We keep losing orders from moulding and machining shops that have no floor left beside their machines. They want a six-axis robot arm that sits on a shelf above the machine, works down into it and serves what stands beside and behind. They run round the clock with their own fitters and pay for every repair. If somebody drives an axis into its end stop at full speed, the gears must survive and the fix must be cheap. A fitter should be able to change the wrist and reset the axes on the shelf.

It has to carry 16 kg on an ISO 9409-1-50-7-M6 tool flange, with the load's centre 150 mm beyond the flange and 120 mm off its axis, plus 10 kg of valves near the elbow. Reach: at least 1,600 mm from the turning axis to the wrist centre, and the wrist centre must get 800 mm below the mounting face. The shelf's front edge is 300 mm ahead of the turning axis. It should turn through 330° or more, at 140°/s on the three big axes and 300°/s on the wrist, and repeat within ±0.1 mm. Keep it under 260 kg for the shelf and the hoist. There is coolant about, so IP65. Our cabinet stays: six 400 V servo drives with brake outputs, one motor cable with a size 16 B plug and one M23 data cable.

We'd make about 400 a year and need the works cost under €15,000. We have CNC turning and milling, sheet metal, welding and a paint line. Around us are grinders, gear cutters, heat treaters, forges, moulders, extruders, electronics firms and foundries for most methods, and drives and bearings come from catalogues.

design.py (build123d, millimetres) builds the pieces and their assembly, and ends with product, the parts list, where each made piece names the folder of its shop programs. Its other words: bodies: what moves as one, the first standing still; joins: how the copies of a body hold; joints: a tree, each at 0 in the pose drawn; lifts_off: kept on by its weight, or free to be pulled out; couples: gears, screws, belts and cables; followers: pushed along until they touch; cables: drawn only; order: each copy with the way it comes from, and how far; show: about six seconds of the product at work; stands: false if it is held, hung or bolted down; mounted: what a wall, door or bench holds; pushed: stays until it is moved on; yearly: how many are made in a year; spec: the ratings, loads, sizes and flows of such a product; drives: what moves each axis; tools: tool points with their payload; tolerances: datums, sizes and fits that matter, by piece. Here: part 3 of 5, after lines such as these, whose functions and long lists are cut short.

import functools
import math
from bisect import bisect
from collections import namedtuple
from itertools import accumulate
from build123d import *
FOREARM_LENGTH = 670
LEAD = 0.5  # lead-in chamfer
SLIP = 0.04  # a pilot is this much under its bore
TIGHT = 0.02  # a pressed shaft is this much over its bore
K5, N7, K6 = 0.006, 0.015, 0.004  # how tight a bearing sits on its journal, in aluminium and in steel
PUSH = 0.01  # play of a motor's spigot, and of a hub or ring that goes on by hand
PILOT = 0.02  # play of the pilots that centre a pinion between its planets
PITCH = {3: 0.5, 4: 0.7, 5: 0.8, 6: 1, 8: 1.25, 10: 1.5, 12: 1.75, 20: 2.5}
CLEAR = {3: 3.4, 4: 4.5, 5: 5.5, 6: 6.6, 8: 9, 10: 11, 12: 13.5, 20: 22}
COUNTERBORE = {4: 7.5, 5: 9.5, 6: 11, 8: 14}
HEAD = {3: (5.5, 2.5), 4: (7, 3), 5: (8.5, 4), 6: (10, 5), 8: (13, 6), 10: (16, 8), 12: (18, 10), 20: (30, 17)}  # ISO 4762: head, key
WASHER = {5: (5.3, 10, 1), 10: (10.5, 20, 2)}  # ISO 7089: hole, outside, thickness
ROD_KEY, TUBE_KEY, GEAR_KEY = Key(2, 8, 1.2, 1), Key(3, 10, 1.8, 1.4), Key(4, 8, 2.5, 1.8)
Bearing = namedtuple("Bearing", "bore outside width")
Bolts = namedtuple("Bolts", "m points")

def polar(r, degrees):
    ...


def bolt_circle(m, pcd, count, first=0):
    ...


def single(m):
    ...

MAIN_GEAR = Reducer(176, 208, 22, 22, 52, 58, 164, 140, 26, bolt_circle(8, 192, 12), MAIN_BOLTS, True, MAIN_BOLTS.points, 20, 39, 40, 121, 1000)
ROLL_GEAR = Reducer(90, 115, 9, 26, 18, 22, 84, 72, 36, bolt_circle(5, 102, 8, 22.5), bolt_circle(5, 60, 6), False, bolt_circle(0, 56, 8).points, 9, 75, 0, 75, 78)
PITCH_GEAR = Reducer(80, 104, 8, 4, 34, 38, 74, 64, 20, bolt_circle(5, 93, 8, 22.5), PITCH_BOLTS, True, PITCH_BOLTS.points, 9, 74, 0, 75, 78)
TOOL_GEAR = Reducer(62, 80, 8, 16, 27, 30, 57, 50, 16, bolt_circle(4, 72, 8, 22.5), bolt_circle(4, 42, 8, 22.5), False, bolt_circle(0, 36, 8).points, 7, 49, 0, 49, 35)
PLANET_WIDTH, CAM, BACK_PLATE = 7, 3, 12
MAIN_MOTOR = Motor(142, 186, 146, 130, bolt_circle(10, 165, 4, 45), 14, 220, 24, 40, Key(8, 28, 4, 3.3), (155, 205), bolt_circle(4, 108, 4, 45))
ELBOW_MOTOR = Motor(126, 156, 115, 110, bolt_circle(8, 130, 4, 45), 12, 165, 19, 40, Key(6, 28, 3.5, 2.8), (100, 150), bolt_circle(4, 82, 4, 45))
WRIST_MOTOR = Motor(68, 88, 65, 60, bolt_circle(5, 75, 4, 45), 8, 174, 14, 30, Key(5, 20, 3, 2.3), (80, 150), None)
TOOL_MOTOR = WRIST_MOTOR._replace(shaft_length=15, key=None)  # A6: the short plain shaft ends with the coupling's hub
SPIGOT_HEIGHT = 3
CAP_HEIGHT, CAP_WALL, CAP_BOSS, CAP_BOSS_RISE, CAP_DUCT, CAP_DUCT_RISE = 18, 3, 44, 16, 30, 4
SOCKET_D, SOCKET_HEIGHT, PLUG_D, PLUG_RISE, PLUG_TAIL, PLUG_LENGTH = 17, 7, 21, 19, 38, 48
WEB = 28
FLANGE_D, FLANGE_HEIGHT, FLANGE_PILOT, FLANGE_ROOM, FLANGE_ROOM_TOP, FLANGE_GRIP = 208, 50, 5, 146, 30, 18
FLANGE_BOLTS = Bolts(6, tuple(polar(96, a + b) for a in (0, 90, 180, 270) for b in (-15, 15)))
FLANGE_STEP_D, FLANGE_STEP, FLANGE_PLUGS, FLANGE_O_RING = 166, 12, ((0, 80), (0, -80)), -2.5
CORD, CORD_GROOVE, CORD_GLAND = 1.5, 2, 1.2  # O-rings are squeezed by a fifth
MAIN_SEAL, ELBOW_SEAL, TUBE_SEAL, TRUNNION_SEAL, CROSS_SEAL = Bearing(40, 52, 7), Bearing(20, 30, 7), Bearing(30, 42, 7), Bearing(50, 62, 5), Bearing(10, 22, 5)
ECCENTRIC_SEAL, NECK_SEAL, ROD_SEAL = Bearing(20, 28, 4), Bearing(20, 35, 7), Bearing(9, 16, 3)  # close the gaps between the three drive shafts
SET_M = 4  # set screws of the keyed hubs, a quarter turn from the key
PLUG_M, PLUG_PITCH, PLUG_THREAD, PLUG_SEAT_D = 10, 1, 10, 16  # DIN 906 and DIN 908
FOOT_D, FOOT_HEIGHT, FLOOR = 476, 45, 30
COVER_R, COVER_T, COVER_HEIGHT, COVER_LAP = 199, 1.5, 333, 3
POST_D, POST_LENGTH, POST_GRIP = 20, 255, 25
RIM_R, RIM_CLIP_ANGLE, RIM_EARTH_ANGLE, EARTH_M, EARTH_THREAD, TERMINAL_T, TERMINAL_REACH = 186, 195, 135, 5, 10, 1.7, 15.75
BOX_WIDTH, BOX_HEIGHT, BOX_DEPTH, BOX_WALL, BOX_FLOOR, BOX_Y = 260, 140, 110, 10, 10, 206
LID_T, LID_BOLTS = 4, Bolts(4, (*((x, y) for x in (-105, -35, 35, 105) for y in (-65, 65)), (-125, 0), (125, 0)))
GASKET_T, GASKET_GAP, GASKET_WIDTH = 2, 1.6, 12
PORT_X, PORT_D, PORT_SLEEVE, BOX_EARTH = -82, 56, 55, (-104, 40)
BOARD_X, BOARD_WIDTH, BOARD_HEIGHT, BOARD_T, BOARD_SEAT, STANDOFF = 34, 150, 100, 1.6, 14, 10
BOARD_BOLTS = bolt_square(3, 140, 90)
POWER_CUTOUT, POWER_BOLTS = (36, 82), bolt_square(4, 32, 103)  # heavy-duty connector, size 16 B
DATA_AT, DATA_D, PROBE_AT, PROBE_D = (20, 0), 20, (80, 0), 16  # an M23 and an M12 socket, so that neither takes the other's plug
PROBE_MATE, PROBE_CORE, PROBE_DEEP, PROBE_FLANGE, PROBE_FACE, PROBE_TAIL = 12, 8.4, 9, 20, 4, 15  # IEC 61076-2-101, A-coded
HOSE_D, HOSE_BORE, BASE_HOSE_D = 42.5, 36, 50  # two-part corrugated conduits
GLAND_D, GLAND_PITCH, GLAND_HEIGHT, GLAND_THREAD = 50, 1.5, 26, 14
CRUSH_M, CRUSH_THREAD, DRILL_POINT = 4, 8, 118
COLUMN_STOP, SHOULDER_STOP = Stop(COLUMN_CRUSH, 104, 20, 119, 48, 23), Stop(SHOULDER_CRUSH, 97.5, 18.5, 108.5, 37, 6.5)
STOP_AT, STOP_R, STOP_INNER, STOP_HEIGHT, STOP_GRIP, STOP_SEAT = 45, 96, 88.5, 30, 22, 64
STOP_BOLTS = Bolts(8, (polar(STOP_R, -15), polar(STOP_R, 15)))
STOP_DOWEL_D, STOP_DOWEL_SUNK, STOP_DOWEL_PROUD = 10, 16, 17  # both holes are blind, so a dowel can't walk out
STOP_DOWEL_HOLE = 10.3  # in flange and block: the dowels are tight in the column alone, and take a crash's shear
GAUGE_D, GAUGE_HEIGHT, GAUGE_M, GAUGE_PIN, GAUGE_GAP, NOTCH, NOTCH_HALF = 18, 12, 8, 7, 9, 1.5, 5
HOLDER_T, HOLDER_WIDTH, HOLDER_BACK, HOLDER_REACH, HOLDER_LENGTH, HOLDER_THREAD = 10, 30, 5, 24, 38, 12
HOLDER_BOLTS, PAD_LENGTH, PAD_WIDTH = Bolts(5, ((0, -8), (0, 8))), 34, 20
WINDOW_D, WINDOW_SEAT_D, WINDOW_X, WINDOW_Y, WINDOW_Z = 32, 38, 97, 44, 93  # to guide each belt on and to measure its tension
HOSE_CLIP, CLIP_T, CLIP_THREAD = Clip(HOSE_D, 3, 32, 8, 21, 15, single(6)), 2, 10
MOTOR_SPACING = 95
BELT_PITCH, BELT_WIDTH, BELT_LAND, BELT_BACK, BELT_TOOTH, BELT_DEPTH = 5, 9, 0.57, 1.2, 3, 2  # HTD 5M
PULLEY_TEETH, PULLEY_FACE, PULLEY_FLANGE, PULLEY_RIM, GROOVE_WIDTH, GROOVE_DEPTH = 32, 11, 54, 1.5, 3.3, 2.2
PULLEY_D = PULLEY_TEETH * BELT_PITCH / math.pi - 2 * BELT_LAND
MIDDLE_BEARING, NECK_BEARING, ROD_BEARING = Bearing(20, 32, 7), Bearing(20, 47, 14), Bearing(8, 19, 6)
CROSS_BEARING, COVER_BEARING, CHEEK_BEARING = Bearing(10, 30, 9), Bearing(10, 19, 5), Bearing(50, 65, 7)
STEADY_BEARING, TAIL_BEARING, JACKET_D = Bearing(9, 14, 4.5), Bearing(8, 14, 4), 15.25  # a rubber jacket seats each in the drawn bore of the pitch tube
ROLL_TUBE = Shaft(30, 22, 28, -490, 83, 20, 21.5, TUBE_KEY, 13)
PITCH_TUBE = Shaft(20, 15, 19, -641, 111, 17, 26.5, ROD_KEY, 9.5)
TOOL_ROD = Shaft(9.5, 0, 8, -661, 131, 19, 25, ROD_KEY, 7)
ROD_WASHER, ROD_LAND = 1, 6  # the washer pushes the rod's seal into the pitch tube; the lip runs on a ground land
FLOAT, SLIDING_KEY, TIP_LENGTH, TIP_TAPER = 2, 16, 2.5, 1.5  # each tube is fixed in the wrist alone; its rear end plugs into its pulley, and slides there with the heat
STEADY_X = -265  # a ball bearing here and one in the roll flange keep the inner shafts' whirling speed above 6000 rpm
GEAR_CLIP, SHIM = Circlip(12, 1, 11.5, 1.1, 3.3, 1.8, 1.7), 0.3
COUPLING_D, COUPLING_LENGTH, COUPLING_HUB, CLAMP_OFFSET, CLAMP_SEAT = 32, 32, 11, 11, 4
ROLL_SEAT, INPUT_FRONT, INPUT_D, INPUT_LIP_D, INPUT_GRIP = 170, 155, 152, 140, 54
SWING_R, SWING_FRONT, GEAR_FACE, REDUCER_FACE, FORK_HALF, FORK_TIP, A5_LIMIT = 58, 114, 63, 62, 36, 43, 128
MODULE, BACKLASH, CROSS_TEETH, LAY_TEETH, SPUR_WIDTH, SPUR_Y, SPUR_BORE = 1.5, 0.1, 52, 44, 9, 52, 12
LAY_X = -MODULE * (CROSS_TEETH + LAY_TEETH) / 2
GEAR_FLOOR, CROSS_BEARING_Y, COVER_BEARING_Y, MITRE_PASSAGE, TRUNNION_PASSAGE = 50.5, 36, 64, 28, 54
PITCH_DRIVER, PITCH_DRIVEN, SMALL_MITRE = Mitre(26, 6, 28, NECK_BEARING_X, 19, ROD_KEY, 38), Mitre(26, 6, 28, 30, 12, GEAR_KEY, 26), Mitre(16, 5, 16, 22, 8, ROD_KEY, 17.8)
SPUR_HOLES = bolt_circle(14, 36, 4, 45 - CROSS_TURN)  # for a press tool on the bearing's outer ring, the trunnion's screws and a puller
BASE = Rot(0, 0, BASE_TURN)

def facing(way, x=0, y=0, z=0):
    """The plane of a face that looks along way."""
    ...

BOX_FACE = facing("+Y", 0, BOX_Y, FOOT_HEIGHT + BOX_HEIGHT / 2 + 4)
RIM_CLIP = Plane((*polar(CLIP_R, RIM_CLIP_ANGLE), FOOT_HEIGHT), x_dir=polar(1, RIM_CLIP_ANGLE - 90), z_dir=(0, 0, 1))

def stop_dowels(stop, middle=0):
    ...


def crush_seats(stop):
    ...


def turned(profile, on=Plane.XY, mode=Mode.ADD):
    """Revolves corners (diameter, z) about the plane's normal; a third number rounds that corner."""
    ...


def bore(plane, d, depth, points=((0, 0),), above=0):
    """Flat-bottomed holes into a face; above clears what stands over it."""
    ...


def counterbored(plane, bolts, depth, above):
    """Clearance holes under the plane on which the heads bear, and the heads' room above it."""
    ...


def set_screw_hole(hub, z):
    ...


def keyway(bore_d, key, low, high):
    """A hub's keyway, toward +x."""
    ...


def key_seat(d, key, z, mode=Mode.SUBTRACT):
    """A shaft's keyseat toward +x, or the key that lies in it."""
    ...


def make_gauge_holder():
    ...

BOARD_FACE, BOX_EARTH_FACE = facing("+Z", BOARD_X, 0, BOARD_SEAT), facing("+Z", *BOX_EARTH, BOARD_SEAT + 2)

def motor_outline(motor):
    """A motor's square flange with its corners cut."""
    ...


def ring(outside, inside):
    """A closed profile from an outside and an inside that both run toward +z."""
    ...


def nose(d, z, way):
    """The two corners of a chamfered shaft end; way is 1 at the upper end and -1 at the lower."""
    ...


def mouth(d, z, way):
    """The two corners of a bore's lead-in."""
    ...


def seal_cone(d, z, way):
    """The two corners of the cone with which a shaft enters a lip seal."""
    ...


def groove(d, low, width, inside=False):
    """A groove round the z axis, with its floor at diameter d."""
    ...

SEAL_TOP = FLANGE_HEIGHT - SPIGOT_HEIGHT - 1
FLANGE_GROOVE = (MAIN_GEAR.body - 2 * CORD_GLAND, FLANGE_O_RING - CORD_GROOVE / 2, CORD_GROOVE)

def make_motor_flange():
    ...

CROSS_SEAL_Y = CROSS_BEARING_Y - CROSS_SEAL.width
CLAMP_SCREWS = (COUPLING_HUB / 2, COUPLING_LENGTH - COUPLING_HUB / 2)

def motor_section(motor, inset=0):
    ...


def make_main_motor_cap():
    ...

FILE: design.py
def shaft_profile(shaft):
    """Only seats that are pressed on the bench are tight; a tube's rear end slides, and its tapered tip finds the seals and the pulley."""
    length = shaft.rear - shaft.front
    shoulder, sliding = length - shaft.rear_end, shaft.d - PUSH
    front, rear = (shaft.end_d + TIGHT, shaft.end_d - PILOT) if shaft.bore else (shaft.end_d + K5, shaft.end_d + K5)
    tip, inside = [(rear, length - TIP_LENGTH), (rear - TIP_TAPER, length)], [(shaft.bore, 0)]
    if shaft is ROLL_TUBE:
        middle = [(sliding, shaft.front_end), seal_cone(sliding, shoulder, 1)[0]]
    elif shaft is PITCH_TUBE:
        journal, end = shaft.d + K5, shaft.front_end + NECK_BEARING.width
        middle = [(journal, shaft.front_end), (journal, end), (sliding, end), (sliding, shoulder - TIP_TAPER)]
        inside = [(ROD_SEAL.outside + LEAD, 0), (ROD_SEAL.outside, LEAD), *((d, ROD_SEAL.width + 0.2) for d in (ROD_SEAL.outside, shaft.bore))]
    else:
        journal, start, relieved = STEADY_BEARING.bore + K5, STEADY_X - shaft.front, STEADY_BEARING.bore - 0.1
        land, end, tip = shaft.front_end + ROD_LAND, start + STEADY_BEARING.width + 1, nose(rear, length, 1)
        middle = [(ROD_SEAL.bore, shaft.front_end), (ROD_SEAL.bore, land), (shaft.d, land), (shaft.d, start), (journal, start), (journal, end), (relieved, end), (relieved, shoulder)]
    return [*nose(front, 0, -1), (front, shaft.front_end), *middle, (rear, shoulder), *tip], [*inside, (shaft.bore, length)]


def rear_key(shaft):
    """The long key on which a tube slides in its pulley, and its place along the tube."""
    return shaft.key._replace(length=SLIDING_KEY), shaft.rear - shaft.front - TIP_LENGTH - LEAD - SLIDING_KEY / 2


def drive_shaft(shaft):
    with BuildPart() as part:
        turned(ring(*shaft_profile(shaft)))
        key_seat(shaft.end_d, shaft.key, shaft.key_at)
        if shaft.bore:
            key_seat(shaft.end_d, *rear_key(shaft))
    return part.part


def make_roll_tube():
    return drive_shaft(ROLL_TUBE)


def make_pitch_tube():
    return drive_shaft(PITCH_TUBE)


def make_tool_rod():
    return drive_shaft(TOOL_ROD)


MITRE_START, MITRE_KEY_AT, SPUR_KEY_AT = 9, 16, SPUR_Y + SPUR_WIDTH / 2
CROSS_SHOULDER, CROSS_END = CROSS_BEARING_Y + CROSS_BEARING.width, COVER_BEARING_Y + COVER_BEARING.width
CROSS_SHAFT = (
    [*nose(SMALL_MITRE.bore + K5, MITRE_START, -1), (SMALL_MITRE.bore + K5, SMALL_MITRE.back), *seal_cone(CROSS_BEARING.bore + K5, SMALL_MITRE.back, -1), (CROSS_BEARING.bore + K5, CROSS_SHOULDER), (15, CROSS_SHOULDER), (15, SPUR_Y),
     (SPUR_BORE + TIGHT, SPUR_Y), (SPUR_BORE + TIGHT, COVER_BEARING_Y), (COVER_BEARING.bore - TIGHT / 2, COVER_BEARING_Y), *nose(COVER_BEARING.bore - TIGHT / 2, CROSS_END, 1)],
    [(0, MITRE_START), (0, CROSS_END)])
CROSS_GROOVE = (GEAR_CLIP.groove, SPUR_Y + SPUR_WIDTH, GEAR_CLIP.slot)
CROSS_TRACK = (CROSS_SEAL_Y - 1, CROSS_BEARING_Y + 1)  # induction hardened and ground under the trunnion's lip seal


def make_cross_shaft():
    with BuildPart() as shaft:
        turned(ring(*CROSS_SHAFT))
        groove(*CROSS_GROOVE)
        key_seat(SMALL_MITRE.bore, ROD_KEY, MITRE_KEY_AT)
        key_seat(SPUR_BORE, GEAR_KEY, SPUR_KEY_AT)
    return shaft.part


def half_tooth(pitch_r, r):
    """Half the angle that a 20 degree involute tooth takes up at radius r."""
    base = pitch_r * math.cos(math.radians(20))
    involute = lambda radius: math.tan(a := math.acos(min(base / radius, 1))) - a
    return math.degrees((math.pi * MODULE / 2 - BACKLASH) / (2 * pitch_r) + involute(pitch_r) - involute(r))


def toothed(teeth, flank):
    """A gear's outline; flank lists (radius, half angle) from the root to the tip."""
    with BuildSketch(mode=Mode.PRIVATE) as outline:
        with BuildLine():
            for middle in (360 * k / teeth for k in range(teeth)):
                rising, falling = ([polar(r, middle + side * a) for r, a in flank] for side in (-1, 1))
                Spline(rising)
                Line(rising[-1], falling[-1])
                Spline(falling)
                Line(falling[0], polar(flank[0][0], middle + 360 / teeth - flank[0][1]))
        make_face()
    return outline.sketch


def spur_blank(teeth):
    tip = MODULE * (teeth + 2)
    return [(tip, 0), (tip, SPUR_WIDTH)], [*mouth(SPUR_BORE, 0, -1), *mouth(SPUR_BORE, SPUR_WIDTH, 1)]


def spur_gear(teeth):
    r = MODULE * teeth / 2
    with BuildPart() as gear:
        extrude(toothed(teeth, [(r + h * MODULE, half_tooth(r, r + h * MODULE)) for h in (-1.25, -0.7, 0, 0.5, 1)]), SPUR_WIDTH, dir=(0, 0, 1))
        turned([(0, 0), *spur_blank(teeth)[1], (0, SPUR_WIDTH)], mode=Mode.SUBTRACT)
        keyway(SPUR_BORE, GEAR_KEY, 0, SPUR_WIDTH)
        bore(Plane.XY.offset(SPUR_WIDTH), SPUR_HOLES.m, SPUR_WIDTH, SPUR_HOLES.points)
    return gear.part


def make_cross_gear():
    return spur_gear(CROSS_TEETH)


def make_lay_gear():
    return spur_gear(LAY_TEETH)


# Bought units
def mitre_gear(mitre):
    """A ground straight mitre gear."""
    r, root2 = MODULE * mitre.teeth / 2, math.sqrt(2)
    small = 1 - mitre.face / (r * root2)
    heel = lambda h, f=1: (2 * f * (r + h * MODULE / root2), f * (r - h * MODULE / root2))
    outline = toothed(mitre.teeth, [(r * heel(h)[0] / 2 / heel(h)[1], root2 * half_tooth(r * root2, r * root2 + h * MODULE) - 0.1) for h in (-1.25, -0.6, 0, 0.5, 1)]).face()
    toe, rim, hole = heel(-1.6, small), heel(-2.2), mitre.bore - K6 * (mitre is PITCH_DRIVER)  # the driver also seats the rod's bearing
    hub = [(mitre.hub, mitre.back)] if mitre.bore > 8 else [(mitre.hub, mitre.back - 1), (11, mitre.back - 1), (11, mitre.back)]
    with BuildPart() as gear:
        loft([Pos(0, 0, z) * outline.scale(z / r) for z in (0.5 * r, 1.3 * r)], ruled=True)
        turned([(hole, toe[1]), toe, heel(2, small), heel(2), rim, (hole, rim[1])], mode=Mode.INTERSECT)
        turned([(hole, rim[1]), (mitre.hub, rim[1]), *hub, (hole, mitre.back)])
        keyway(mitre.bore, mitre.key, mitre.back - 16, mitre.back)
        set_screw_hole(mitre.hub, mitre.screw_at)
    return gear.part


def timing_belt():
    r = PULLEY_D / 2
    with BuildPart() as belt:
        with BuildSketch():
            with Locations((MOTOR_SPACING / 2, 0)):
                SlotCenterToCenter(MOTOR_SPACING, 2 * (r + BELT_LAND + BELT_BACK))
                SlotCenterToCenter(MOTOR_SPACING, 2 * r, mode=Mode.SUBTRACT)
            runs = [Location((x, side * r), 90) for x in range(0, MOTOR_SPACING + 1, BELT_PITCH) for side in (1, -1)]
            turns = [Pos(x, 0) * Rot(0, 0, first + 360 * k / PULLEY_TEETH) * Pos(r, 0) for x, first in ((0, 90), (MOTOR_SPACING, -90)) for k in range(1, PULLEY_TEETH // 2)]
            with Locations(runs + turns):
                w = BELT_TOOTH / 2
                Polygon((0.5, w), (-0.9, w - 0.1), (-BELT_DEPTH, 0.6), (-BELT_DEPTH, -0.6), (-0.9, 0.1 - w), (0.5, -w), align=None)
        extrude(amount=BELT_WIDTH / 2, both=True)
    return belt.part


def station(gear, share):
    return round(-gear.back + share * (gear.back + gear.nose), 1)


def pin_r(gear):
    return 0.7 * gear.ring / (gear.lobes + 1)


def o_ring_z(gear):
    return gear.thick + 6 if gear is PITCH_GEAR else -6


def reducer_case(gear):
    """The case with its flange and its ring of pins."""
    with BuildPart() as case:
        d = gear.body - (PILOT if gear.crank else SLIP)
        turned([(gear.ring, -gear.back), *nose(d, -gear.back, -1), (d, 0), (gear.flange, 0), (gear.flange, gear.thick), (d, gear.thick), *nose(d, gear.nose, 1), (gear.ring, gear.nose)])
        groove(gear.body - 2 * CORD_GLAND, o_ring_z(gear) - CORD_GROOVE / 2, CORD_GROOVE)
        bore(Plane.XY.offset(gear.thick), CLEAR[gear.case_bolts.m], gear.thick, gear.case_bolts.points)
        with BuildSketch(Plane.XY.offset(station(gear, 0.22))):
            with PolarLocations(gear.ring / 2, gear.lobes + 1, 180 / (gear.lobes + 1)):
                Circle(pin_r(gear))
        extrude(amount=station(gear, 0.56) - station(gear, 0.22))
        if gear is MAIN_GEAR:
            bore(Plane.XY.offset(gear.thick), STOP_DOWEL_HOLE, gear.thick, stop_dowels(COLUMN_STOP, STOP_AT) + stop_dowels(SHOULDER_STOP, STOP_AT))
        if gear is PITCH_GEAR:  # driven through its output, so a back plate carries the input shaft's far end
            turned([(gear.bore, -BACK_PLATE), *nose(d, -BACK_PLATE, -1), (d, 0), (gear.ring, 0), (gear.ring, 2.5 - BACK_PLATE), (gear.bore, 2.5 - BACK_PLATE)])
            bore(Plane.XY, COUNTERBORE[gear.out_bolts.m], BACK_PLATE, gear.out_bolts.points)
    return case.part


def crank_points(gear):
    return bolt_circle(0, 2 * gear.crank, 3).points


def reducer_carrier(gear):
    """Two plates, and the posts that pass through the discs."""
    with BuildPart() as carrier:
        d, low, high = gear.carrier - SLIP, station(gear, 0.21), station(gear, 0.57)
        turned([(gear.bore, -gear.back), (d, -gear.back), (d, low), (gear.bore, low)])
        hole = PLUG_M if gear.crank else gear.bore  # old grease leaves a main reducer through the middle of its output
        turned([(hole, high), (d, high), *nose(d, gear.out, 1), (hole, gear.out)])
        with BuildSketch(Plane.XY.offset(low)):
            with Locations(*gear.posts):
                Circle(gear.post / 2)
        extrude(amount=high - low)
        face, m = Plane.XY.offset(gear.out), gear.out_bolts.m
        bore(face, *((CLEAR[m], gear.out + gear.back) if gear.through else (m, 2.1 * m)), gear.out_bolts.points)
        if gear.crank:
            bore(Plane.XY.offset(high + 6), gear.crank / 2, high + 6 + gear.back, crank_points(gear))
    return carrier.part


def cycloid_disc(gear):
    with BuildPart() as disc:  # drawn on centre, its lobes just clear of the pins
        r = gear.ring / 2 - pin_r(gear) - 0.2
        with BuildSketch():
            Circle(r)
            with PolarLocations(r + pin_r(gear), gear.lobes):
                Circle(2 * pin_r(gear), mode=Mode.SUBTRACT)
            Circle(gear.bore / 2 + CAM + 0.05, mode=Mode.SUBTRACT)
            with Locations(*gear.posts):
                Circle(gear.post / 2, mode=Mode.SUBTRACT)
            if gear.crank:
                with Locations(*crank_points(gear)):
                    Circle(0.4 * gear.crank, mode=Mode.SUBTRACT)
        extrude(amount=station(gear, 0.38) - station(gear, 0.22))
    return disc.part


def crankshaft(gear):
    """A crank with its planet wheel, whose teeth aren't drawn."""
    with BuildPart() as crank:
        journal, cam, wheel, back = gear.crank / 2, 0.8 * gear.crank, 1.5 * gear.crank - 0.6, -gear.back - 0.5
        low, high = station(gear, 0.21), station(gear, 0.57)
        turned([(0, back - PLANET_WIDTH), (wheel, back - PLANET_WIDTH), (wheel, back), (journal, back), (journal, low), (cam, low), (cam, high), (journal, high), (journal, high + 6), (0, high + 6)])
    return crank.part


def pinion_hub(motor, gap):
    """The diameter of a pinion's hub, and where its set screw stands."""
    return motor.shaft + 11, motor.shaft_length - 10 - gap


def input_pinion(gear, motor, seal, gap):
    """The reducer's pinion, bored for the motor's shaft; gap lies between the motor's seat and the reducer's."""
    with BuildPart() as pinion:
        start, end, d = SPIGOT_HEIGHT + 0.5 - gap, motor.shaft_length + 0.5 - gap, gear.crank / 2
        hub, screw_at = pinion_hub(motor, gap)
        teeth = -gear.back - PLANET_WIDTH - 1
        if seal.bore > hub:  # the lip runs on a collar, so the set screw's hole passes under it
            sealed = [(seal.bore, start), *seal_cone(seal.bore, start + 20, 1), (hub, end + 3), (hub - 5, teeth)]
        else:
            sealed = [(hub, start), (hub, end + 3), (seal.bore, end + 5), *seal_cone(seal.bore, teeth, 1)]
        turned([(0, end), (motor.shaft, end), (motor.shaft, start), *sealed, (d, teeth), *nose(d, -gear.back, 1), (0, -gear.back)])
        keyway(motor.shaft, motor.key, start, end)
        set_screw_hole(hub, screw_at)
    return pinion.part


def cams(gear):
    """The corners of an input shaft's cams, which run between the carrier's plates."""
    d, low, high = gear.bore - 0.1, station(gear, 0.21) + 0.1, station(gear, 0.57) - 0.1
    return [(d, low), (gear.bore + 2 * CAM, low), (gear.bore + 2 * CAM, high), (d, high)]


ECCENTRIC_SEAL_SEAT = ROLL_GEAR.nose - ECCENTRIC_SEAL.width - LEAD


def roll_eccentric():
    """Its keyway ends short of the tube's tip, so that the press fit is tight all round against the grease."""
    with BuildPart() as shaft:
        d, back = ROLL_GEAR.bore - 0.1, ROLL_SEAT - FOREARM_LENGTH - ROLL_TUBE.front - ROLL_TUBE.front_end
        end = back + ROLL_TUBE.front_end + 0.5
        turned(ring([(d, back), *cams(ROLL_GEAR), (d, ROLL_GEAR.nose)],
                    [(ROLL_TUBE.end_d, back), (ROLL_TUBE.end_d, end), (ROLL_TUBE.bore, end), (ROLL_TUBE.bore, ECCENTRIC_SEAL_SEAT), (ECCENTRIC_SEAL.outside, ECCENTRIC_SEAL_SEAT), *mouth(ECCENTRIC_SEAL.outside, ROLL_GEAR.nose, 1)]))
        keyway(ROLL_TUBE.end_d, TUBE_KEY, back, end - ROLL_TUBE.key_at + TUBE_KEY.length / 2)
    return shaft.part


PITCH_ORIGIN, DRIVEN_KEY_AT = REDUCER_FACE + PITCH_GEAR.thick, 23


def pitch_eccentric():
    with BuildPart() as shaft:
        d, shoulder, end = PITCH_GEAR.bore - 0.1, PITCH_ORIGIN - PITCH_DRIVEN.back, PITCH_ORIGIN - 17
        turned([(0, -BACK_PLATE), (d, -BACK_PLATE), *cams(PITCH_GEAR), (d, shoulder), (PITCH_DRIVEN.bore + K5, shoulder), *nose(PITCH_DRIVEN.bore + K5, end, 1), (0, end)])
        key_seat(PITCH_DRIVEN.bore, GEAR_KEY, PITCH_ORIGIN - DRIVEN_KEY_AT)
    return shaft.part


def tool_eccentric():
    with BuildPart() as shaft:
        d, apex = TOOL_GEAR.bore - 0.1, -LAY_X - SWING_FRONT
        turned([(0, apex + MITRE_START), *nose(SMALL_MITRE.bore + K5, apex + MITRE_START, -1), (SMALL_MITRE.bore + K5, apex + SMALL_MITRE.back), (d, apex + SMALL_MITRE.back), *cams(TOOL_GEAR), (d, TOOL_GEAR.out - 5), (0, TOOL_GEAR.out - 5)])
        key_seat(SMALL_MITRE.bore, ROD_KEY, apex + MITRE_KEY_AT)
    return shaft.part


def sleeve(inside, outside, low, high, sunk=0):
    """A plain ring; both faces may be sunk between its rims."""
    with BuildPart() as part:
        a, b = inside + (outside - inside) / 4, outside - (outside - inside) / 4
        dip = lambda z, way: [(a, z), (a, z + way * sunk), (b, z + way * sunk), (b, z)][::way] if sunk else []
        turned([(inside, low), *dip(low, 1), (outside, low), (outside, high), *dip(high, -1), (inside, high)])
    return part.part


def bearing_ring(size, outer, balls):
    """The row of balls is drawn as a ridge of the inner ring, in the outer ring's groove"""
    with BuildPart() as part:
        span, w = size.outside - size.bore, size.width
        race, fit_d = round(size.bore + 0.32 * span, 1) + 0.2 * outer, size.outside if outer else size.bore
        ridge = [(race, 0.3 * w), (race + 0.35 * span, w / 2), (race, 0.7 * w)] if balls else []
        turned([(fit_d, 0), (race, 0), *ridge, (race, w), (fit_d, w)])
    return part.part


def bearing_jacket(size):
    with BuildPart() as jacket:  # stretched over the outer ring, with a lip at each face
        grip, lip, w = size.outside - 0.2, size.outside - 1.5, size.width
        turned(ring([*nose(JACKET_D, -0.8, -1), *nose(JACKET_D, w + 0.8, 1)], [(lip, -0.8), (lip, 0), (grip, 0), (grip, w), (lip, w), (lip, w + 0.8)]))
    return jacket.part


def lip_seal(seal):
    with BuildPart() as part:
        d, wall = seal.bore, (seal.outside - seal.bore) / 4
        turned([(d + wall, 0), (seal.outside, 0), (seal.outside, seal.width), (seal.outside - wall, seal.width), (seal.outside - wall, 1.2), (d + 2 * wall, 1.2), (d + wall, seal.width - 0.5), (d - 1.2, seal.width - 1.5)])
    return part.part


def o_ring(inside):
    with BuildPart() as part:
        Torus((inside + CORD) / 2, CORD / 2)
    return part.part


def motor_sizes(motor):
    """The diameters of journal, bearing, stator and resolver."""
    return motor.shaft + 6, 2 * motor.shaft + 12, round(0.88 * motor.waist), round(0.3 * motor.side) + 20


def along(motor, share):
    return round(share * motor.length)


def motor_housing(motor):
    with BuildPart() as housing:
        journal, race, stator, resolver = motor_sizes(motor)
        extrude(motor_outline(motor), motor.flange)
        extrude(motor_section(motor, 1), motor.length)
        for low, high in ((0.12, 0.62), (0.63, 0.84), (0.85, 1)):  # stator frame, brake shield, resolver shield
            extrude(Pos(0, 0, along(motor, low)) * motor_section(motor), along(motor, high) - along(motor, low))
        turned([(0, -SPIGOT_HEIGHT), *nose(motor.spigot - PUSH, -SPIGOT_HEIGHT, -1), (motor.spigot - PUSH, 0), (0, 0)])
        bore(Plane.XY.offset(motor.flange), motor.bolts.m + 1.5, motor.flange, motor.bolts.points)
        if motor.cap_bolts:
            bore(Plane.XY.offset(motor.length), motor.cap_bolts.m, 10, motor.cap_bolts.points)
        else:
            turned([(0, motor.length), (58, motor.length), (34, motor.length + 7), (24, motor.length + 18, 5), (0, motor.length + 18)])
        steps = [(journal + 1, 0), (race, along(motor, 0.07)), (stator, along(motor, 0.8)), (race, along(motor, 0.87)), (journal + 1, along(motor, 0.89)), (resolver, motor.length - 2)]
        lows = [-SPIGOT_HEIGHT] + [z for _, z in steps]
        turned([(0, -SPIGOT_HEIGHT), *[p for (d, z), low in zip(steps, lows) for p in ((d, low), (d, z))], (0, lows[-1])], mode=Mode.SUBTRACT)
        for z in motor.sockets:  # keyed sockets for power and resolver
            turned([(0, -2), (SOCKET_D, -2), (SOCKET_D, SOCKET_HEIGHT), (SOCKET_D - 4, SOCKET_HEIGHT), (SOCKET_D - 4, 1), (0, 1)], facing("+X", motor.side / 2, 0, z))
            with Locations((motor.side / 2 + 3, 0, z + SOCKET_D / 2 - 2.5)):
                Box(6, 2, 2)
    return housing.part


def motor_rotor(motor):
    with BuildPart() as rotor:
        journal, _, stator, _ = motor_sizes(motor)
        drum, low, high, end = round(0.56 * stator) - 1, along(motor, 0.16), along(motor, 0.55), along(motor, 0.98)
        turned([(0, -motor.shaft_length), *nose(motor.shaft + K5, -motor.shaft_length, -1), (motor.shaft + K5, -SPIGOT_HEIGHT - 0.5), (journal, -SPIGOT_HEIGHT - 0.5), (journal, low), (drum, low), (drum, high), (journal, high), (journal, end), (0, end)])
        if motor.key:
            with BuildSketch(facing("+X", z=3 + motor.key.length / 2 - motor.shaft_length)):
                SlotOverall(motor.key.length, motor.key.w)
            extrude(amount=motor.shaft / 2 + motor.key.proud - 0.3)
    return rotor.part


def motor_stator(motor):
    with BuildPart() as stator:  # laminations, with the winding heads at both ends
        d = motor_sizes(motor)[2]
        hole, (a, b, c, e) = round(0.56 * d), (along(motor, s) for s in (0.1, 0.16, 0.55, 0.61))
        turned([(hole + 4, a), (d - 6, a), (d - 6, b), (d, b), (d, c), (d - 6, c), (d - 6, e), (hole + 4, e), (hole + 4, c), (hole, c), (hole, b), (hole + 4, b)])
    return stator.part


def round_plug(angled):
    with BuildPart() as plug:
        top = PLUG_RISE + 10 if angled else 16
        turned([(SOCKET_D, 0), (PLUG_D + 2, 0), (PLUG_D + 2, 8), (PLUG_D, 8), (PLUG_D, top, 5 if angled else 1), (0, top), (0, SOCKET_HEIGHT + 0.5), (SOCKET_D, SOCKET_HEIGHT + 0.5)])
        start, end, on = (0, PLUG_TAIL, facing("+X", z=PLUG_RISE)) if angled else (12, PLUG_LENGTH, Plane.XY)
        turned([(0, start), (16, start), (16, end - 14), (18, end - 14), (18, end - 5), (12, end), (0, end)], on)
    return plug.part


def power_connector():
    with BuildPart() as socket:
        with BuildSketch():
            RectangleRounded(43, 114, 4)
            with Locations(*POWER_BOLTS.points):
                Circle(CLEAR[POWER_BOLTS.m] / 2, mode=Mode.SUBTRACT)
        extrude(amount=5)
        with BuildSketch():
            RectangleRounded(43, 93, 4)
        extrude(amount=29)
        with BuildSketch():
            RectangleRounded(POWER_CUTOUT[0] - 2, POWER_CUTOUT[1] - 2, 3)
        extrude(amount=-12)
        with BuildSketch(Plane.XY.offset(29)):
            RectangleRounded(37, 87, 2)
            with GridLocations(7, 9, 4, 8):
                Rectangle(2.5, 2.5, mode=Mode.SUBTRACT)
        extrude(amount=-14, mode=Mode.SUBTRACT)
    return socket.part


def panel_socket():
    with BuildPart() as socket:
        turned([(0, -12), (DATA_D, -12), (DATA_D, 0), (28, 0), (28, 3), (23, 3), (23, 20), (19, 20), (19, 6), (0, 6)])
        with Locations((9, 0, 13)):
            Box(2, 2, 14)
    return socket.part


def probe_socket():
    with BuildPart() as socket:
        floor, top = PROBE_FACE - PROBE_DEEP, PROBE_FACE - LEAD
        turned([(0, -PROBE_TAIL), (PROBE_D, -PROBE_TAIL), (PROBE_D, 0), (PROBE_FLANGE, 0), *nose(PROBE_FLANGE, PROBE_FACE, 1), (PROBE_MATE, PROBE_FACE), (PROBE_MATE, floor), (PROBE_CORE, floor), (PROBE_CORE, top), (0, top)])
        bore(Plane.XY.offset(top), 1, top - floor, bolt_circle(1, 5, 4, 45).points)
        with Locations((0, PROBE_CORE / 2, floor + PROBE_DEEP / 2)):
            Box(1, 1, PROBE_DEEP, mode=Mode.SUBTRACT)
    return socket.part


def probe_cap():
    with BuildPart() as cap:  # its collar lies on z = 0
        turned([(0, 0), (PROBE_CORE + 0.4, 0), (PROBE_CORE + 0.4, 1 - PROBE_DEEP), (PROBE_MATE, 1 - PROBE_DEEP), (PROBE_MATE, 0), (PROBE_D, 0), (PROBE_D, 6, 1), (0, 6)])
    return cap.part


def lock_nut(d):
    with BuildPart() as nut:
        with BuildSketch():
            RegularPolygon(d / 2 + 3, 6, major_radius=False)
            Circle(d / 2, mode=Mode.SUBTRACT)
        extrude(amount=5)
    return nut.part


def hose_gland():
    with BuildPart() as gland:
        neck, collar, socket = HOSE_BORE + 6, GLAND_D + 6, HOSE_D + 1
        turned([(neck, -GLAND_THREAD), (GLAND_D, -GLAND_THREAD), (GLAND_D, 0), (collar, 0), (collar, GLAND_HEIGHT, 2), (socket, GLAND_HEIGHT), (socket, 4), (neck, 4)])
        with BuildSketch():
            RegularPolygon(collar / 2 + 2, 6, major_radius=False)
            Circle(collar / 2 - 1, mode=Mode.SUBTRACT)
        extrude(amount=7)
    return gland.part


def p_clip(size):
    with BuildPart() as clip:
        with BuildSketch(Plane.YZ):
            with Locations((-size.reach, 0)):
                Rectangle(size.reach + size.tail, CLIP_T, align=Align.MIN)
            with Locations((-size.reach, size.rise)):
                Circle(size.d / 2 + size.wall)
                Circle(size.d / 2 + 0.5, mode=Mode.SUBTRACT)
        extrude(amount=size.width / 2, both=True)
        bore(Plane.XY.offset(CLIP_T), CLEAR[size.bolts.m], CLIP_T, size.bolts.points)
    return clip.part


def hexagon_socket(z, key, depth):
    with BuildSketch(Plane.XY.offset(z), mode=Mode.PRIVATE) as socket:
        RegularPolygon(key / 2, 6, major_radius=False)
    extrude(socket.sketch, -depth, mode=Mode.SUBTRACT)


def cap_screw(m, length):
    with BuildPart() as screw:  # ISO 4762
        head, key = HEAD[m]
        turned([(0, -length), (m, -length), (m, 0), (head, 0), (head, 0.9 * m), (head - 0.2 * m, m), (0, m)])
        hexagon_socket(m, key, 0.55 * m)
    return screw.part


def button_screw(m, length):
    with BuildPart() as screw:  # ISO 7380
        head, key = {4: (7.6, 2.5), 5: (9.5, 3), 6: (10.5, 4)}[m]
        turned([(0, -length), (m, -length), (m, 0), (head, 0), (head, 0.12 * m), (0.78 * head, 0.38 * m), (0.5 * head, 0.55 * m), (0, 0.55 * m)])
        hexagon_socket(0.55 * m, key, 0.33 * m)
    return screw.part


def set_screw(length):
    with BuildPart() as screw:  # ISO 4026
        turned([(0, -length), (SET_M - 1, -length), (SET_M, LEAD - length), (SET_M, 0), (0, 0)])
        hexagon_socket(0, 2, 0.39 * length)
    return screw.part


def circlip(size):
    with BuildPart() as clip:
        inner, across = size.groove / 2, size.lug
        with BuildSketch():
            with Locations((0, 0.2 * size.back)):
                Circle(inner + 0.8 * size.back)
            with Locations((0, -0.6 * inner)):
                Rectangle(3 * across, inner + size.lug, align=(Align.CENTER, Align.MAX))
            Circle(inner + size.lug, mode=Mode.INTERSECT)
            Circle(inner, mode=Mode.SUBTRACT)
            Rectangle(across, size.d, align=(Align.CENTER, Align.MAX), mode=Mode.SUBTRACT)
            down = math.sqrt((inner + size.lug - size.hole) ** 2 - across ** 2)
            with Locations((-across, -down), (across, -down)):
                Circle(size.hole / 2, mode=Mode.SUBTRACT)
        extrude(amount=size.t)
    return clip.part


def snap_ring(size):
    with BuildPart() as snap:
        inner = size.groove / 2 - size.width * (size.groove > size.d)
        with BuildSketch():
            Circle(inner + size.width)
            Circle(inner, mode=Mode.SUBTRACT)
            Rectangle(2 * size.width, size.d, align=(Align.CENTER, Align.MAX), mode=Mode.SUBTRACT)
        extrude(amount=size.t)
    return snap.part


def ring_terminal():
    with BuildPart() as lug:  # 4 mm2, M5; the wire leaves along +x
        with BuildSketch():
            with Locations((2.5, 0)):
                SlotCenterToCenter(5, 8.5)
            Circle(2.65, mode=Mode.SUBTRACT)
        extrude(amount=TERMINAL_T)
        turned([(0, 6), (2, 6), (4.8, 8.75), (4.8, TERMINAL_REACH), (3.1, TERMINAL_REACH), (3.1, 9.5), (0, 9.5)], facing("+X", z=2.45))
    return lug.part


def dowel(d, length):
    with BuildPart() as pin:  # ISO 2338
        turned([(0, 0), (d - 0.6, 0), (d, 0.5), (d, length - 0.5), (d - 0.6, length), (0, length)])
    return pin.part


def parallel_key(key):
    with BuildPart() as part:  # DIN 6885 A; its underside lies on x = 0
        key_seat(2 * key.sunk, key, 0, Mode.ADD)
    return part.part


def grease_plug():
    with BuildPart() as plug:  # DIN 908
        turned([(0, -6), (PLUG_M, -6), (PLUG_M, 0), (14, 0), *nose(14, 3, 1), (0, 3)])
        hexagon_socket(3, 5, 5)
    return plug.part


def taper_plug():
    with BuildPart() as plug:  # DIN 906
        turned([(0, -8), *nose(PLUG_M, -8, -1), (PLUG_M, 0), (0, 0)])
        hexagon_socket(0, 5, 4)
    return plug.part


def window_plug():
    with BuildPart() as plug:
        turned([(0, -10), (WINDOW_D, -10), (WINDOW_D, 0), (WINDOW_SEAT_D - 1, 0), (WINDOW_SEAT_D - 1, 4, 1.5), (0, 4)])
        hexagon_socket(4, 8, 5)
    return plug.part


def gauge_cartridge():
    with BuildPart() as gauge:
        tip = -HOLDER_T - GAUGE_PIN  # a spring holds the pin back
        turned([(0, tip), (3, tip + 2), (3, -HOLDER_T), (GAUGE_M, -HOLDER_T), (GAUGE_M, 0), (GAUGE_D - 3, 0), (GAUGE_D - 3, GAUGE_HEIGHT, 2), (0, GAUGE_HEIGHT)])
        with BuildSketch():
            RegularPolygon(GAUGE_D / 2, 6, major_radius=False)
        extrude(amount=5)
    return gauge.part


def standoff():
    with BuildPart() as post:
        with BuildSketch():
            RegularPolygon(2.75, 6, major_radius=False)
        extrude(amount=STANDOFF)
        Cylinder(1.5, 6, align=(Align.CENTER, Align.CENTER, Align.MAX))
        bore(Plane.XY.offset(STANDOFF), 3, 7)
    return post.part


def cable_seal(d, length, holes):
    """A slit rubber plug that grips each cable, given as (place, diameter), in a hole of its own."""
    with BuildPart() as plug:
        turned([(0, -length), *nose(d - SLIP, -length, -1), (d - SLIP, 0), (0, 0)])
        for place, cable in holes:
            bore(Plane.XY, cable, length, [place])
    return plug.part


CLAMP_SEATS = [facing("-Y", -CLAMP_OFFSET, -CLAMP_SEAT, z) for z in CLAMP_SCREWS]


def bellows_coupling():
    with BuildPart() as coupling:
        low, high, folds = COUPLING_HUB, COUPLING_LENGTH - COUPLING_HUB, 8
        bellows = [(22 + 8 * (k % 2), low + (high - low) * k / folds) for k in range(folds + 1)]
        turned(ring([*nose(COUPLING_D, 0, -1), (COUPLING_D, low), *bellows, (COUPLING_D, high), *nose(COUPLING_D, COUPLING_LENGTH, 1)],
                    [*mouth(TOOL_ROD.end_d, 0, -1), (TOOL_ROD.end_d, low), *((d - 2, z) for d, z in bellows), (TOOL_MOTOR.shaft, high), *mouth(TOOL_MOTOR.shaft, COUPLING_LENGTH, 1)]))
        for face in CLAMP_SEATS:
            with Locations((-COUPLING_D / 4, 0, face.origin.Z)):
                Box(COUPLING_D / 2, 1, COUPLING_HUB, mode=Mode.SUBTRACT)
            counterbored(face, single(4), CLAMP_SEAT, COUPLING_D)
            bore(face, 4, COUPLING_D)
    return coupling.part


# Parts list: each piece's shape, its entry, and the place and body of each copy
# Cut edges are broken before coating: small pieces are tumbled, and the large castings' flat faces get a chamfer pass.
# Where a cut runs out over curved cast skin, and on the two rolled covers, they are deburred by hand.
ORANGE, BLACK = "#f5650d paint", "#161617 paint"
CAST = "aluminium A356"  # the foundry delivers the links solution treated and aged to T6
WROUGHT, SHAFT_STEEL = "aluminium 6061-T6", "alloy steel 42CrMo4"
shapes, pieces, places, bodies, joins = {}, {}, {}, {"base": []}, []


def fit(name, shape, entry, link, *spots):
    """Lists copies of a piece on a body, and gives their names."""
    shapes[name], pieces[name] = shape, entry
    before = len(places.setdefault(name, []))
    places[name] += spots
    names = [f"{name}-{before + k + 1}" for k in range(len(spots))]
    bodies.setdefault(link, []).extend(names)
    return names


def made(make, material, finish, link, *spots):
    folder = make.__name__.removeprefix("make_")
    return fit(folder.replace("_", " ").capitalize(), make, {"folder": folder, "material": material, "finish": finish}, link, *spots)


def bought(name, sold_as, shape, link, *spots, **data):
    return fit(name, functools.partial(*shape), {"bought": sold_as, **data}, link, *spots)


def placed(name):
    shape = shapes[name]()
    return [spot * shape for spot in places[name]]


def on(frame, face, rise=0):
    return frame * face.offset(rise).location


def point(spot, x=0, y=0, z=0):
    return [round(v, 3) for v in (spot * Pos(x, y, z)).position]


def way(spot, x=0, y=0, z=1):
    return [round(v, 6) for v in ((spot * Pos(x, y, z)).position - spot.position).normalized()]


def thread(d, start, end, pitch=None, male=False):
    return {"male": male, "d": d, "pitch": pitch or PITCH[d], "from": list(start), "to": list(end)}


def pressed(first, *others):
    joins.extend([a, b, "press"] for other in others for a in first for b in other)


def glued(names, base):
    joins.extend([name, *base, "glue"] for name in names)
    return names


# Steps of assembly. Cap screws are grade 12.9, and every screw but the earth screws gets threadlocker, which also seals its thread.
# Screws in aluminium are tightened as grade 10.9; those that hold the motors, the motor plate and the input housing, as 8.8.
# Flat joints of the gear rooms, screw heads that stand in one, the round covers, the motor plate and the wrist motors' seats get liquid sealant.
# A1 to A5 run in semi-fluid grease, NLGI 00; the hand's gears and the A6 reducer in gear oil, ISO VG 150. Every room has a filler and a drain.
def put(names, spot, travel=0):
    """The copies come in along the place's z axis: from above it, or from below if travel is negative."""
    return {"put": names, "from": way(spot, z=math.copysign(1, travel)), "travel": abs(travel)}


def by_path(names, spot, *moves):
    """The copies come in by several straight moves, given from their place outward."""
    return {"put": names, "path": [point(Location((0, 0, 0), spot.orientation), *move) for move in moves]}


def group(name, first, steps, spot, travel):
    return [{"group": name, "steps": [{"put": first}, *steps]}, put(["@" + name], spot, travel)]


def screws(bolts, length, link, spot, button=False, **data):
    """Screws whose heads bear on the place's xy plane, as a step."""
    kind, standard, shape = ("Button screw", "ISO7380", button_screw) if button else ("Screw", "ISO4762", cap_screw)
    size = f"M{bolts.m}x{length}"
    return put(bought(f"{kind} {size}", f"{standard} {size}", (shape, bolts.m, length), link, *[spot * Pos(*p) for p in bolts.points], **data), spot, length + 5)


def bearing(name, sold_as, size, inner_link, outer_link, spot):
    """A sealed ball bearing as its inner and its outer ring. Those whose outer ring is pressed in and runs warm have C3 clearance."""
    listed = sold_as.startswith("BEARING")
    data = {} if listed else {"material": "bearing steel", "finish": "bright steel"}
    return (bought(f"{name} inner ring", sold_as, (bearing_ring, size, False, not listed), inner_link, spot, **data),
            bought(f"{name} outer ring", sold_as, (bearing_ring, size, True, not listed), outer_link, spot, **data))


def screws_on_washers(bolts, length, link, spot):
    hole, d, t = WASHER[bolts.m]
    washers = bought(f"Washer M{bolts.m}", f"ISO7089 M{bolts.m}", (sleeve, hole, d, 0, t), link, *[spot * Pos(*p) for p in bolts.points])
    return [put(washers, spot, 10), screws(bolts, length, link, spot * Pos(0, 0, t))]


def key_in(key, shaft, d, link, spot, z):
    """A key pressed into its shaft, as a step."""
    size = f"{key.w}x{key.w}x{key.length}"
    name = bought(f"Key {size}", f"parallel key DIN 6885 A {size}", (parallel_key, key), link, spot * Pos(d / 2 - key.sunk, 0, z), material="steel C45", finish="bright steel")
    pressed(name, shaft)
    return put(name, spot * Rot(0, 90, 0), 10)


def hub_thread(hub, d, z):
    return [thread(SET_M, (0, hub / 2, z), (0, d / 2, z))]


def locked(hub, d, link, spot, z):
    """A set screw through a hub onto its shaft, as a step."""
    length = min(int(hub - d) // 2, 8)
    top = on(spot, facing("+Y", z=z), d / 2 + length)
    return put(bought(f"Set screw M{SET_M}x{length}", f"ISO4026 M{SET_M}x{length}", (set_screw, length), link, top), top, (hub - d) // 2 + 3)


def circlip_on(size, link, spot):
    name = bought(f"Circlip {size.d}", f"shaft circlip DIN 471 {size.d} x {size.t}, groove {size.groove} x {size.slot}", (circlip, size), link, spot, material="spring steel", finish="blackened steel", flexible=True)
    return put(name, spot, 15)


def snap_ring_on(size, link, spot):
    """It comes along the place's z axis, and lies on the bearing's face there."""
    kind = "bore, SB" if size.groove > size.d else "shaft, SW"
    name = bought(f"Snap ring {size.d}", f"flat wire snap ring for a {kind} {size.d} x {size.t}, groove {size.groove} x {size.slot}", (snap_ring, size), link, spot, material="spring steel", finish="blackened steel", flexible=True)
    return put(name, spot, 30)


def grommet_in(d, length, holes, wall, link, spot):
    """It is laid round the finished harness, and bedded in sealant."""
    name = bought(f"Cable grommet {d}", f"slit EPDM cable grommet {d} x {length}, sealing and gripping {len(holes)} cables", (cable_seal, d, length, holes), link, spot, material="rubber EPDM", finish="black rubber")
    return put(glued(name, wall), spot, length + 15)


def clip_on(name, size, link, spot):
    sold_as = f"rubber-lined P-clip {size.d} x {size.width}" + ", two holes" * (len(size.bolts.points) > 1)
    clip = bought(name, sold_as, (p_clip, size), link, spot, material="steel", finish="zinc steel", grams=round(1.7 * size.width))
    return [put(clip, spot, 25), screws(size.bolts, 10, link, spot * Pos(0, 0, CLIP_T))]


def earthed(link, spot):
    """A ring terminal on a bare seat, under a screw of its own."""
    lug = bought("Earth terminal", "bare ring terminal 4 mm2, M5", (ring_terminal,), link, spot, material="copper, tinned", finish="tin", grams=1.5)
    return [put(lug, spot, 15), screws(single(EARTH_M), 10, link, spot * Pos(0, 0, TERMINAL_T))]


def shaft_seal(size, housing, link, spot):
    sizes = f"{size.bore}x{size.outside}x{size.width}"
    name = bought(f"Shaft seal {sizes}", f"radial shaft seal {sizes}, FKM", (lip_seal, size), link, spot, material="rubber FKM", finish="brown rubber")
    pressed(name, housing)
    return name

def plug_in(link, spot):
    name = bought("Grease plug", "magnetic screw plug DIN 908 M10x1 with bonded seal", (grease_plug,), link, spot, material="steel", finish="blackened steel", threads=[thread(PLUG_M, (0, 0, 0), (0, 0, -6), PLUG_PITCH, True)])
    return put(name, spot, 15)


def flush_plug_in(link, spot):
    name = bought("Taper plug", "taper screw plug DIN906 M10x1, steel, hexagon socket 5", (taper_plug,), link, spot, material="steel", finish="blackened steel", threads=[thread(PLUG_M, (0, 0, 0), (0, 0, -8), PLUG_PITCH, True)])
    return put(name, spot, 12)


def gauge_in(link, spot):
    name = bought("Gauge cartridge", "zeroing gauge cartridge M8 with sprung pin and cap", (gauge_cartridge,), link, spot, material="stainless steel", finish="bright steel", threads=[thread(GAUGE_M, (0, 0, 0), (0, 0, -HOLDER_T), male=True)])
    return put(name, spot, 20)


def gauge_on(link, spot, pin_up=True):
    """A holder on its seat, and its cartridge."""
    holder = made(make_gauge_holder, "mild steel S235", "zinc steel", link, spot)
    cartridge = spot * Pos(HOLDER_REACH, 0) * (Rot(180, 0, 0) if pin_up else Pos(0, 0, HOLDER_T))
    return [put(holder, spot * Rot(0, 90, 0), 25), screws(HOLDER_BOLTS, 20, link, spot * Pos(0, 0, HOLDER_T)), gauge_in(link, cartridge)]


def gland_in(link, spot, wall):
    """A gland, and its nut behind a wall of that thickness."""
    name = bought("Hose gland", f"split swivel conduit gland M{GLAND_D}x1.5 with seal, for {HOSE_D} mm hose", (hose_gland,), link, spot, material="PA6", finish="black plastic",
                  threads=[thread(GLAND_D, (0, 0, 0), (0, 0, -GLAND_THREAD), GLAND_PITCH, True)])
    return [put(name, spot, 20), nut_behind(GLAND_D, link, spot * Pos(0, 0, -wall))]


def nut_behind(d, link, spot):
    name = bought(f"Lock nut M{d}", f"lock nut M{d}x1.5", (lock_nut, d), link, spot * Pos(0, 0, -5), material="brass", finish="nickel", threads=[thread(d, (0, 0, 0), (0, 0, 5), GLAND_PITCH)])
    return put(name, spot, -20)


Gearbox = namedtuple("Gearbox", "sold_as case carrier all")


def reducer(name, gear, finish, case_link, spot, out_link, out_spot):
    sold_as = f"cycloidal reducer {gear.flange} mm, {gear.ratio} to 1, {gear.rated} N m, with output bearings and seals"
    steel = {"material": "bearing steel", "finish": "bright steel"}
    holes = [] if gear.through else [thread(gear.out_bolts.m, (*p, gear.out), (*p, gear.out - 2.1 * gear.out_bolts.m)) for p in gear.out_bolts.points]
    case = bought(f"{name} case", sold_as, (reducer_case, gear), case_link, spot, material="alloy steel", finish=finish)
    carrier = bought(f"{name} carrier", sold_as, (reducer_carrier, gear), out_link, out_spot, material="alloy steel", finish="grey steel", threads=holes)
    width, lip = station(gear, 0.2) + gear.back, gear.nose - station(gear, 0.88)
    inside = bought(f"{name} disc", sold_as, (cycloid_disc, gear), out_link, *[out_spot * Pos(0, 0, station(gear, s)) for s in (0.22, 0.4)], **steel)
    inside += bought(f"{name} bearing", sold_as, (sleeve, gear.carrier + SLIP, gear.ring, 0, width, width / 4), case_link, *[spot * Pos(0, 0, station(gear, s)) for s in (0, 0.58)], **steel)
    inside += bought(f"{name} seal", sold_as, (lip_seal, Bearing(gear.carrier, gear.ring, lip)), case_link, spot * Pos(0, 0, gear.nose) * Rot(180, 0, 0), material="rubber FKM", finish="black rubber")
    inside += bought(f"{name} O-ring", sold_as, (o_ring, gear.body - 2 * CORD_GLAND), case_link, spot * Pos(0, 0, o_ring_z(gear)), material="rubber NBR", finish="black rubber")
    if gear.crank:
        inside += bought(f"{name} crank", sold_as, (crankshaft, gear), out_link, *[out_spot * Pos(*p) for p in crank_points(gear)], **steel)
    return Gearbox(sold_as, case, carrier, case + carrier + inside)


def reducer_input(name, box, shape, link, spot, **data):
    return bought(name, box.sold_as, shape, link, spot, material="case-hardening steel 16MnCr5", finish="bright steel", **data)


def pinion_on(name, box, gear, motor, seal, gap, link, spot):
    """A reducer's pinion, and the steps that lock it on the motor's shaft."""
    hub, screw_at = pinion_hub(motor, gap)
    pinion = reducer_input(name, box, (input_pinion, gear, motor, seal, gap), link, spot, threads=hub_thread(hub, motor.shaft, screw_at))
    return pinion, [put(pinion, spot, 50), locked(hub, motor.shaft, link, spot, screw_at)]


Servo = namedtuple("Servo", "stator rotor all plugging leads")
RATINGS = {MAIN_MOTOR: ("3.7 kW, 11 N m, 3200 rpm, 7.5 A", 18, 13500), ELBOW_MOTOR: ("1.7 kW, 5 N m, 3300 rpm, 4 A", 8, 7800), WRIST_MOTOR: ("0.72 kW, 1.6 N m, 4300 rpm, 1.7 A", 2, 2800)}
RATINGS[TOOL_MOTOR] = RATINGS[WRIST_MOTOR]


def servo(name, motor, link, rotor_link, spot, plug_turns, turn=0):
    """A servo motor and its two plugs; a plug without a turn is a straight one."""
    rating, brake, grams = RATINGS[motor]
    sold_as = f"AC servo motor 400 V, {rating}, IP65, with {brake} N m 24 V brake, resolver and thermal protector (PTC)" + ("" if motor.key else ", short plain shaft")
    journal, race, stator_d, resolver = motor_sizes(motor)
    case, half = spot * Rot(0, 0, turn), motor.side / 2
    holes = [thread(SOCKET_D, (half, 0, z), (half + SOCKET_HEIGHT, 0, z), 1, True) for z in motor.sockets]
    holes += [thread(4, (*p, motor.length), (*p, motor.length - 10)) for p in motor.cap_bolts.points] if motor.cap_bolts else []
    part = lambda what, shape, share, material, finish, body, *spots, **data: bought(f"{name} {what}", sold_as, shape, body, *spots, material=material, finish=finish, grams=round(share * grams), **data)
    housing = part("housing", (motor_housing, motor), 0.25, "aluminium", BLACK, link, case, threads=holes)
    stator = part("stator", (motor_stator, motor), 0.39, "electrical steel", "copper", link, case)
    rotor = part("rotor", (motor_rotor, motor), 0.22, "steel", "bright steel", rotor_link, spot)
    rest = part("bearing", (sleeve, journal + 0.06, race, 0, along(motor, 0.065), 2), 0.012, "bearing steel", "bright steel", link, case, case * Pos(0, 0, along(motor, 0.8)))
    rest += part("brake", (sleeve, journal + 1, stator_d, along(motor, 0.66), along(motor, 0.8), 3), 0.1, "steel", "zinc steel", link, case)
    rest += part("resolver", (sleeve, journal + 1, resolver, along(motor, 0.89), along(motor, 0.98), 2), 0.016, "electrical steel", "copper", link, case)
    plugging, leads = [], []
    for z, use, plug_turn in zip(motor.sockets, ("power", "resolver"), plug_turns):
        angled = plug_turn is not None
        form, socket = "Angled" if angled else "Straight", on(case, facing("+X", half, 0, z)) * Rot(0, 0, plug_turn or 0)
        plug = bought(f"{form} {use} plug", f"keyed round {use} plug M17, {form.lower()}, " + ("630 V 20 A" if use == "power" else "8 poles"), (round_plug, angled), link, socket,
                      material="zinc", finish="nickel" if angled else "black plastic", grams=60, threads=[thread(SOCKET_D, (0, 0, 0), (0, 0, SOCKET_HEIGHT + 0.5), 1)])
        plugging.append(put(plug, socket, 12))
        leads.append([link, point(socket, PLUG_TAIL, 0, PLUG_RISE), way(socket, -1, 0, 0)] if angled else [link, point(socket, z=PLUG_LENGTH), way(socket, z=-1)])
    return Servo(stator, rotor, housing + stator + rotor + rest, plugging, leads)


def drive_unit(label, motor, size, make_cap, pinion_steps, link, spot, travel):
    """A main or elbow motor gets its pinion and its cap on the bench, and is screwed to its seat."""
    end = spot * Pos(0, 0, size.length)
    cap = made(make_cap, "PA6-GF30", "#2b2d30 plastic", link, end)
    bench = [*pinion_steps, put(cap, spot, 20), screws(size.cap_bolts, 25, link, end * Pos(0, 0, CAP_HEIGHT), True)]
    return [*group(label, motor.all, bench, spot, travel), screws(size.bolts, 30 if size is MAIN_MOTOR else 25, link, spot * Pos(0, 0, size.flange), finish="zinc steel")]


def main_drive(axis, face, box, plug_turns, travel):
    """The motor flange, its seals and plugs, and the motor of A1 or A2."""
    web = face.offset(-WEB).location * Rot(180, 0, 0)
    top = web * Pos(0, 0, FLANGE_HEIGHT)
    flange = made(make_motor_flange, WROUGHT, ORANGE, "column", web)
    seal = shaft_seal(MAIN_SEAL, flange, "column", web * Pos(0, 0, SEAL_TOP - 2) * Rot(180, 0, 0))
    motor = servo("Main motor", MAIN_MOTOR, "column", f"{axis} rotor", top, plug_turns)
    pinion, pinion_steps = pinion_on("Main reducer pinion", box, MAIN_GEAR, MAIN_MOTOR, MAIN_SEAL, WEB + FLANGE_HEIGHT, f"{axis} rotor", face.location)
    cord = bought("Flange O-ring", f"O-ring 170 x {CORD}, NBR, stretched onto its groove", (o_ring, FLANGE_GROOVE[0]), "column", web * Pos(0, 0, FLANGE_O_RING), material="rubber NBR", finish="black rubber")
    bench = [put(seal, web, 20), put(cord, web, -10), *[plug_in("column", top * Pos(*p)) for p in FLANGE_PLUGS]]
    steps = [*group(f"{axis} flange", flange, bench, web, travel), screws(FLANGE_BOLTS, 30, "column", web * Pos(0, 0, FLANGE_GRIP))]
    return motor, pinion, steps + drive_unit(f"{axis} motor", motor, MAIN_MOTOR, make_main_motor_cap, pinion_steps, "column", top, travel)


def crush_tubes_on(make, size, screw, link, spots):
    """Each tube is screwed down through its floor."""
    return [step for spot in spots for step in (
        put(made(make, WROUGHT, "aluminium", link, spot), spot, 10), screws(single(CRUSH_M), screw, link, spot * Pos(0, 0, size.floor)) | {"travel": size.length + screw})]


def case_with_stop(axis, spot, stop, make_block, make_tube):
    """A main reducer's flange screws, and its stop block, which two dowels pin through the flange to the column."""
    top = spot * Pos(0, 0, MAIN_GEAR.thick)
    seat_spot = top * Rot(0, 0, STOP_AT)
    free = Bolts(STOP_BOLTS.m, [p for p in MAIN_GEAR.case_bolts.points if math.dist(p, polar(STOP_R, STOP_AT)) > STOP_SEAT / 2])
    block = made(make_block, SHAFT_STEEL, "blackened steel", "column", seat_spot)
    bench = crush_tubes_on(make_tube, stop.tube, 10, "column", [on(seat_spot, face) for face in crush_seats(stop)])
    length = STOP_DOWEL_PROUD + MAIN_GEAR.thick + STOP_DOWEL_SUNK
    pins = bought("Stop dowel", f"hardened dowel pin {STOP_DOWEL_D} m6 x {length}, steel, ISO 8734", (dowel, STOP_DOWEL_D, length), "column",
                  *[spot * Pos(*p, -STOP_DOWEL_SUNK) for p in stop_dowels(stop, STOP_AT)], material="bearing steel 100Cr6", finish="bright steel")
    pressed(pins, column)
    return [screws(free, 40, "column", top), put(pins, spot, length + 5), *group(f"{axis} stop", block, bench, spot, 50), screws(STOP_BOLTS, 60, "column", seat_spot * Pos(0, 0, STOP_GRIP))]


def mitre(name, size, link, spot):
    """A mitre gear, and the steps that lock it on its shaft."""
    gear = bought(name, f"ground mitre gear, module {MODULE}, {size.teeth} teeth, bore {size.bore} with keyway and tapped hub, case hardened", (mitre_gear, size), link, spot,
                  material="case-hardening steel 16MnCr5", finish="grey steel", threads=hub_thread(size.hub, size.bore, size.screw_at))
    return gear, [put(gear, spot, -30), locked(size.hub, size.bore, link, spot, size.screw_at)]


def dowels_in(bolts, length, sunk, housing, link, spot):
    names = bought(f"Dowel {bolts.m}x{length}", f"ISO2338 {bolts.m}x{length}", (dowel, bolts.m, length), link, *[spot * Pos(*p, -sunk) for p in bolts.points])
    pressed(names, housing)
    return put(names, spot, sunk + 5)


# Cables: each motor's power and resolver lead, and their places in the A1 hose and in the grommets
MAIN_CABLE, POWER_CABLE, RESOLVER_CABLE, EARTH_WIRE, FAN_OUT = 11.5, 9, 6, 4, 1.3
TRUNK = [((polar(6.5, a), POWER_CABLE), (polar(10.5, a + 45), RESOLVER_CABLE)) for a in (180, 270, 0, 90)]  # A3 to A6
TRUNK_AT = -6.5  # at the hose's end the trunk lies on top, and rises first
LEADS = [(((13, 6 * side), MAIN_CABLE), ((6, 12 * side), RESOLVER_CABLE)) for side in (1, -1)]
LEADS += [[((u + TRUNK_AT, v), d) for (u, v), d in pair] for pair in TRUNK]
EARTH_PLACES = ((TRUNK_AT, 0), (-4, -16))  # to the link arm and to the base
ENTRY_HOLES = [((FAN_OUT * u, -FAN_OUT * v), d) for (u, v), d in (*(lead for pair in LEADS for lead in pair), *((p, EARTH_WIRE) for p in EARTH_PLACES))]
PAIR_HOLES = (((-5, 0), MAIN_CABLE), ((7, 0), RESOLVER_CABLE))

# Base, with its cover posts and its connector box
HERE = Location()
under = on(BASE, facing("-Z", z=FOOT_HEIGHT - POST_GRIP))
box_spot = on(BASE, BOX_FACE)
board_spot, lid_spot = on(box_spot, BOARD_FACE, STANDOFF) * Rot(0, 0, 180), box_spot * Pos(0, 0, BOX_DEPTH + GASKET_GAP)
power_spot, socket_spots = lid_spot * Pos(PORT_X, 0, LID_T), [lid_spot * Pos(*p) for p in (DATA_AT, PROBE_AT)]
standoffs = bought("Standoff", "hexagon standoff M3x10, male and female", (standoff,), "base", *[board_spot * Pos(*p, -STANDOFF) for p in BOARD_BOLTS.points], material="brass", finish="nickel",
                   threads=[thread(3, (0, 0, 0), (0, 0, -6), male=True), thread(3, (0, 0, STANDOFF), (0, 0, STANDOFF - 7))])
sockets = bought("Signal socket", "keyed round panel socket M23, 12 poles", (panel_socket,), "base", socket_spots[0] * Pos(0, 0, LID_T), material="brass", finish="nickel", grams=45,
                 threads=[thread(DATA_D, (0, 0, -LID_T), (0, 0, -12), GLAND_PITCH, True)])
sockets += bought("Probe socket", "keyed round panel socket M12, A-coded, 4 poles", (probe_socket,), "base", socket_spots[1] * Pos(0, 0, LID_T), material="brass", finish="nickel", grams=21,
                  threads=[thread(PROBE_D, (0, 0, -LID_T), (0, 0, -PROBE_TAIL), GLAND_PITCH, True), thread(PROBE_MATE, (0, 0, PROBE_FACE), (0, 0, PROBE_FACE - PROBE_DEEP), 1)])
socket_cap = bought("Probe cap", "sealing cap for a round socket M12", (probe_cap,), "base", socket_spots[1] * Pos(0, 0, LID_T + PROBE_FACE), material="PA6", finish="black plastic",
                    threads=[thread(PROBE_MATE, (0, 0, 0), (0, 0, 1 - PROBE_DEEP), 1, True)])
power_socket = bought("Motor connector", "heavy-duty bulkhead connector, size 16 B, 32 poles and earth, 500 V 16 A", (power_connector,), "base", power_spot, material="aluminium", finish="grey paint", grams=260)
halves = [BASE * Rot(0, 0, turn) * Pos(0, COVER_T / 2, FOOT_HEIGHT) for turn in (0, 180)]
rim_clip, rim_earth = on(BASE, RIM_CLIP), BASE * Rot(0, 0, RIM_EARTH_ANGLE - 90) * Pos(0, RIM_R, FOOT_HEIGHT)
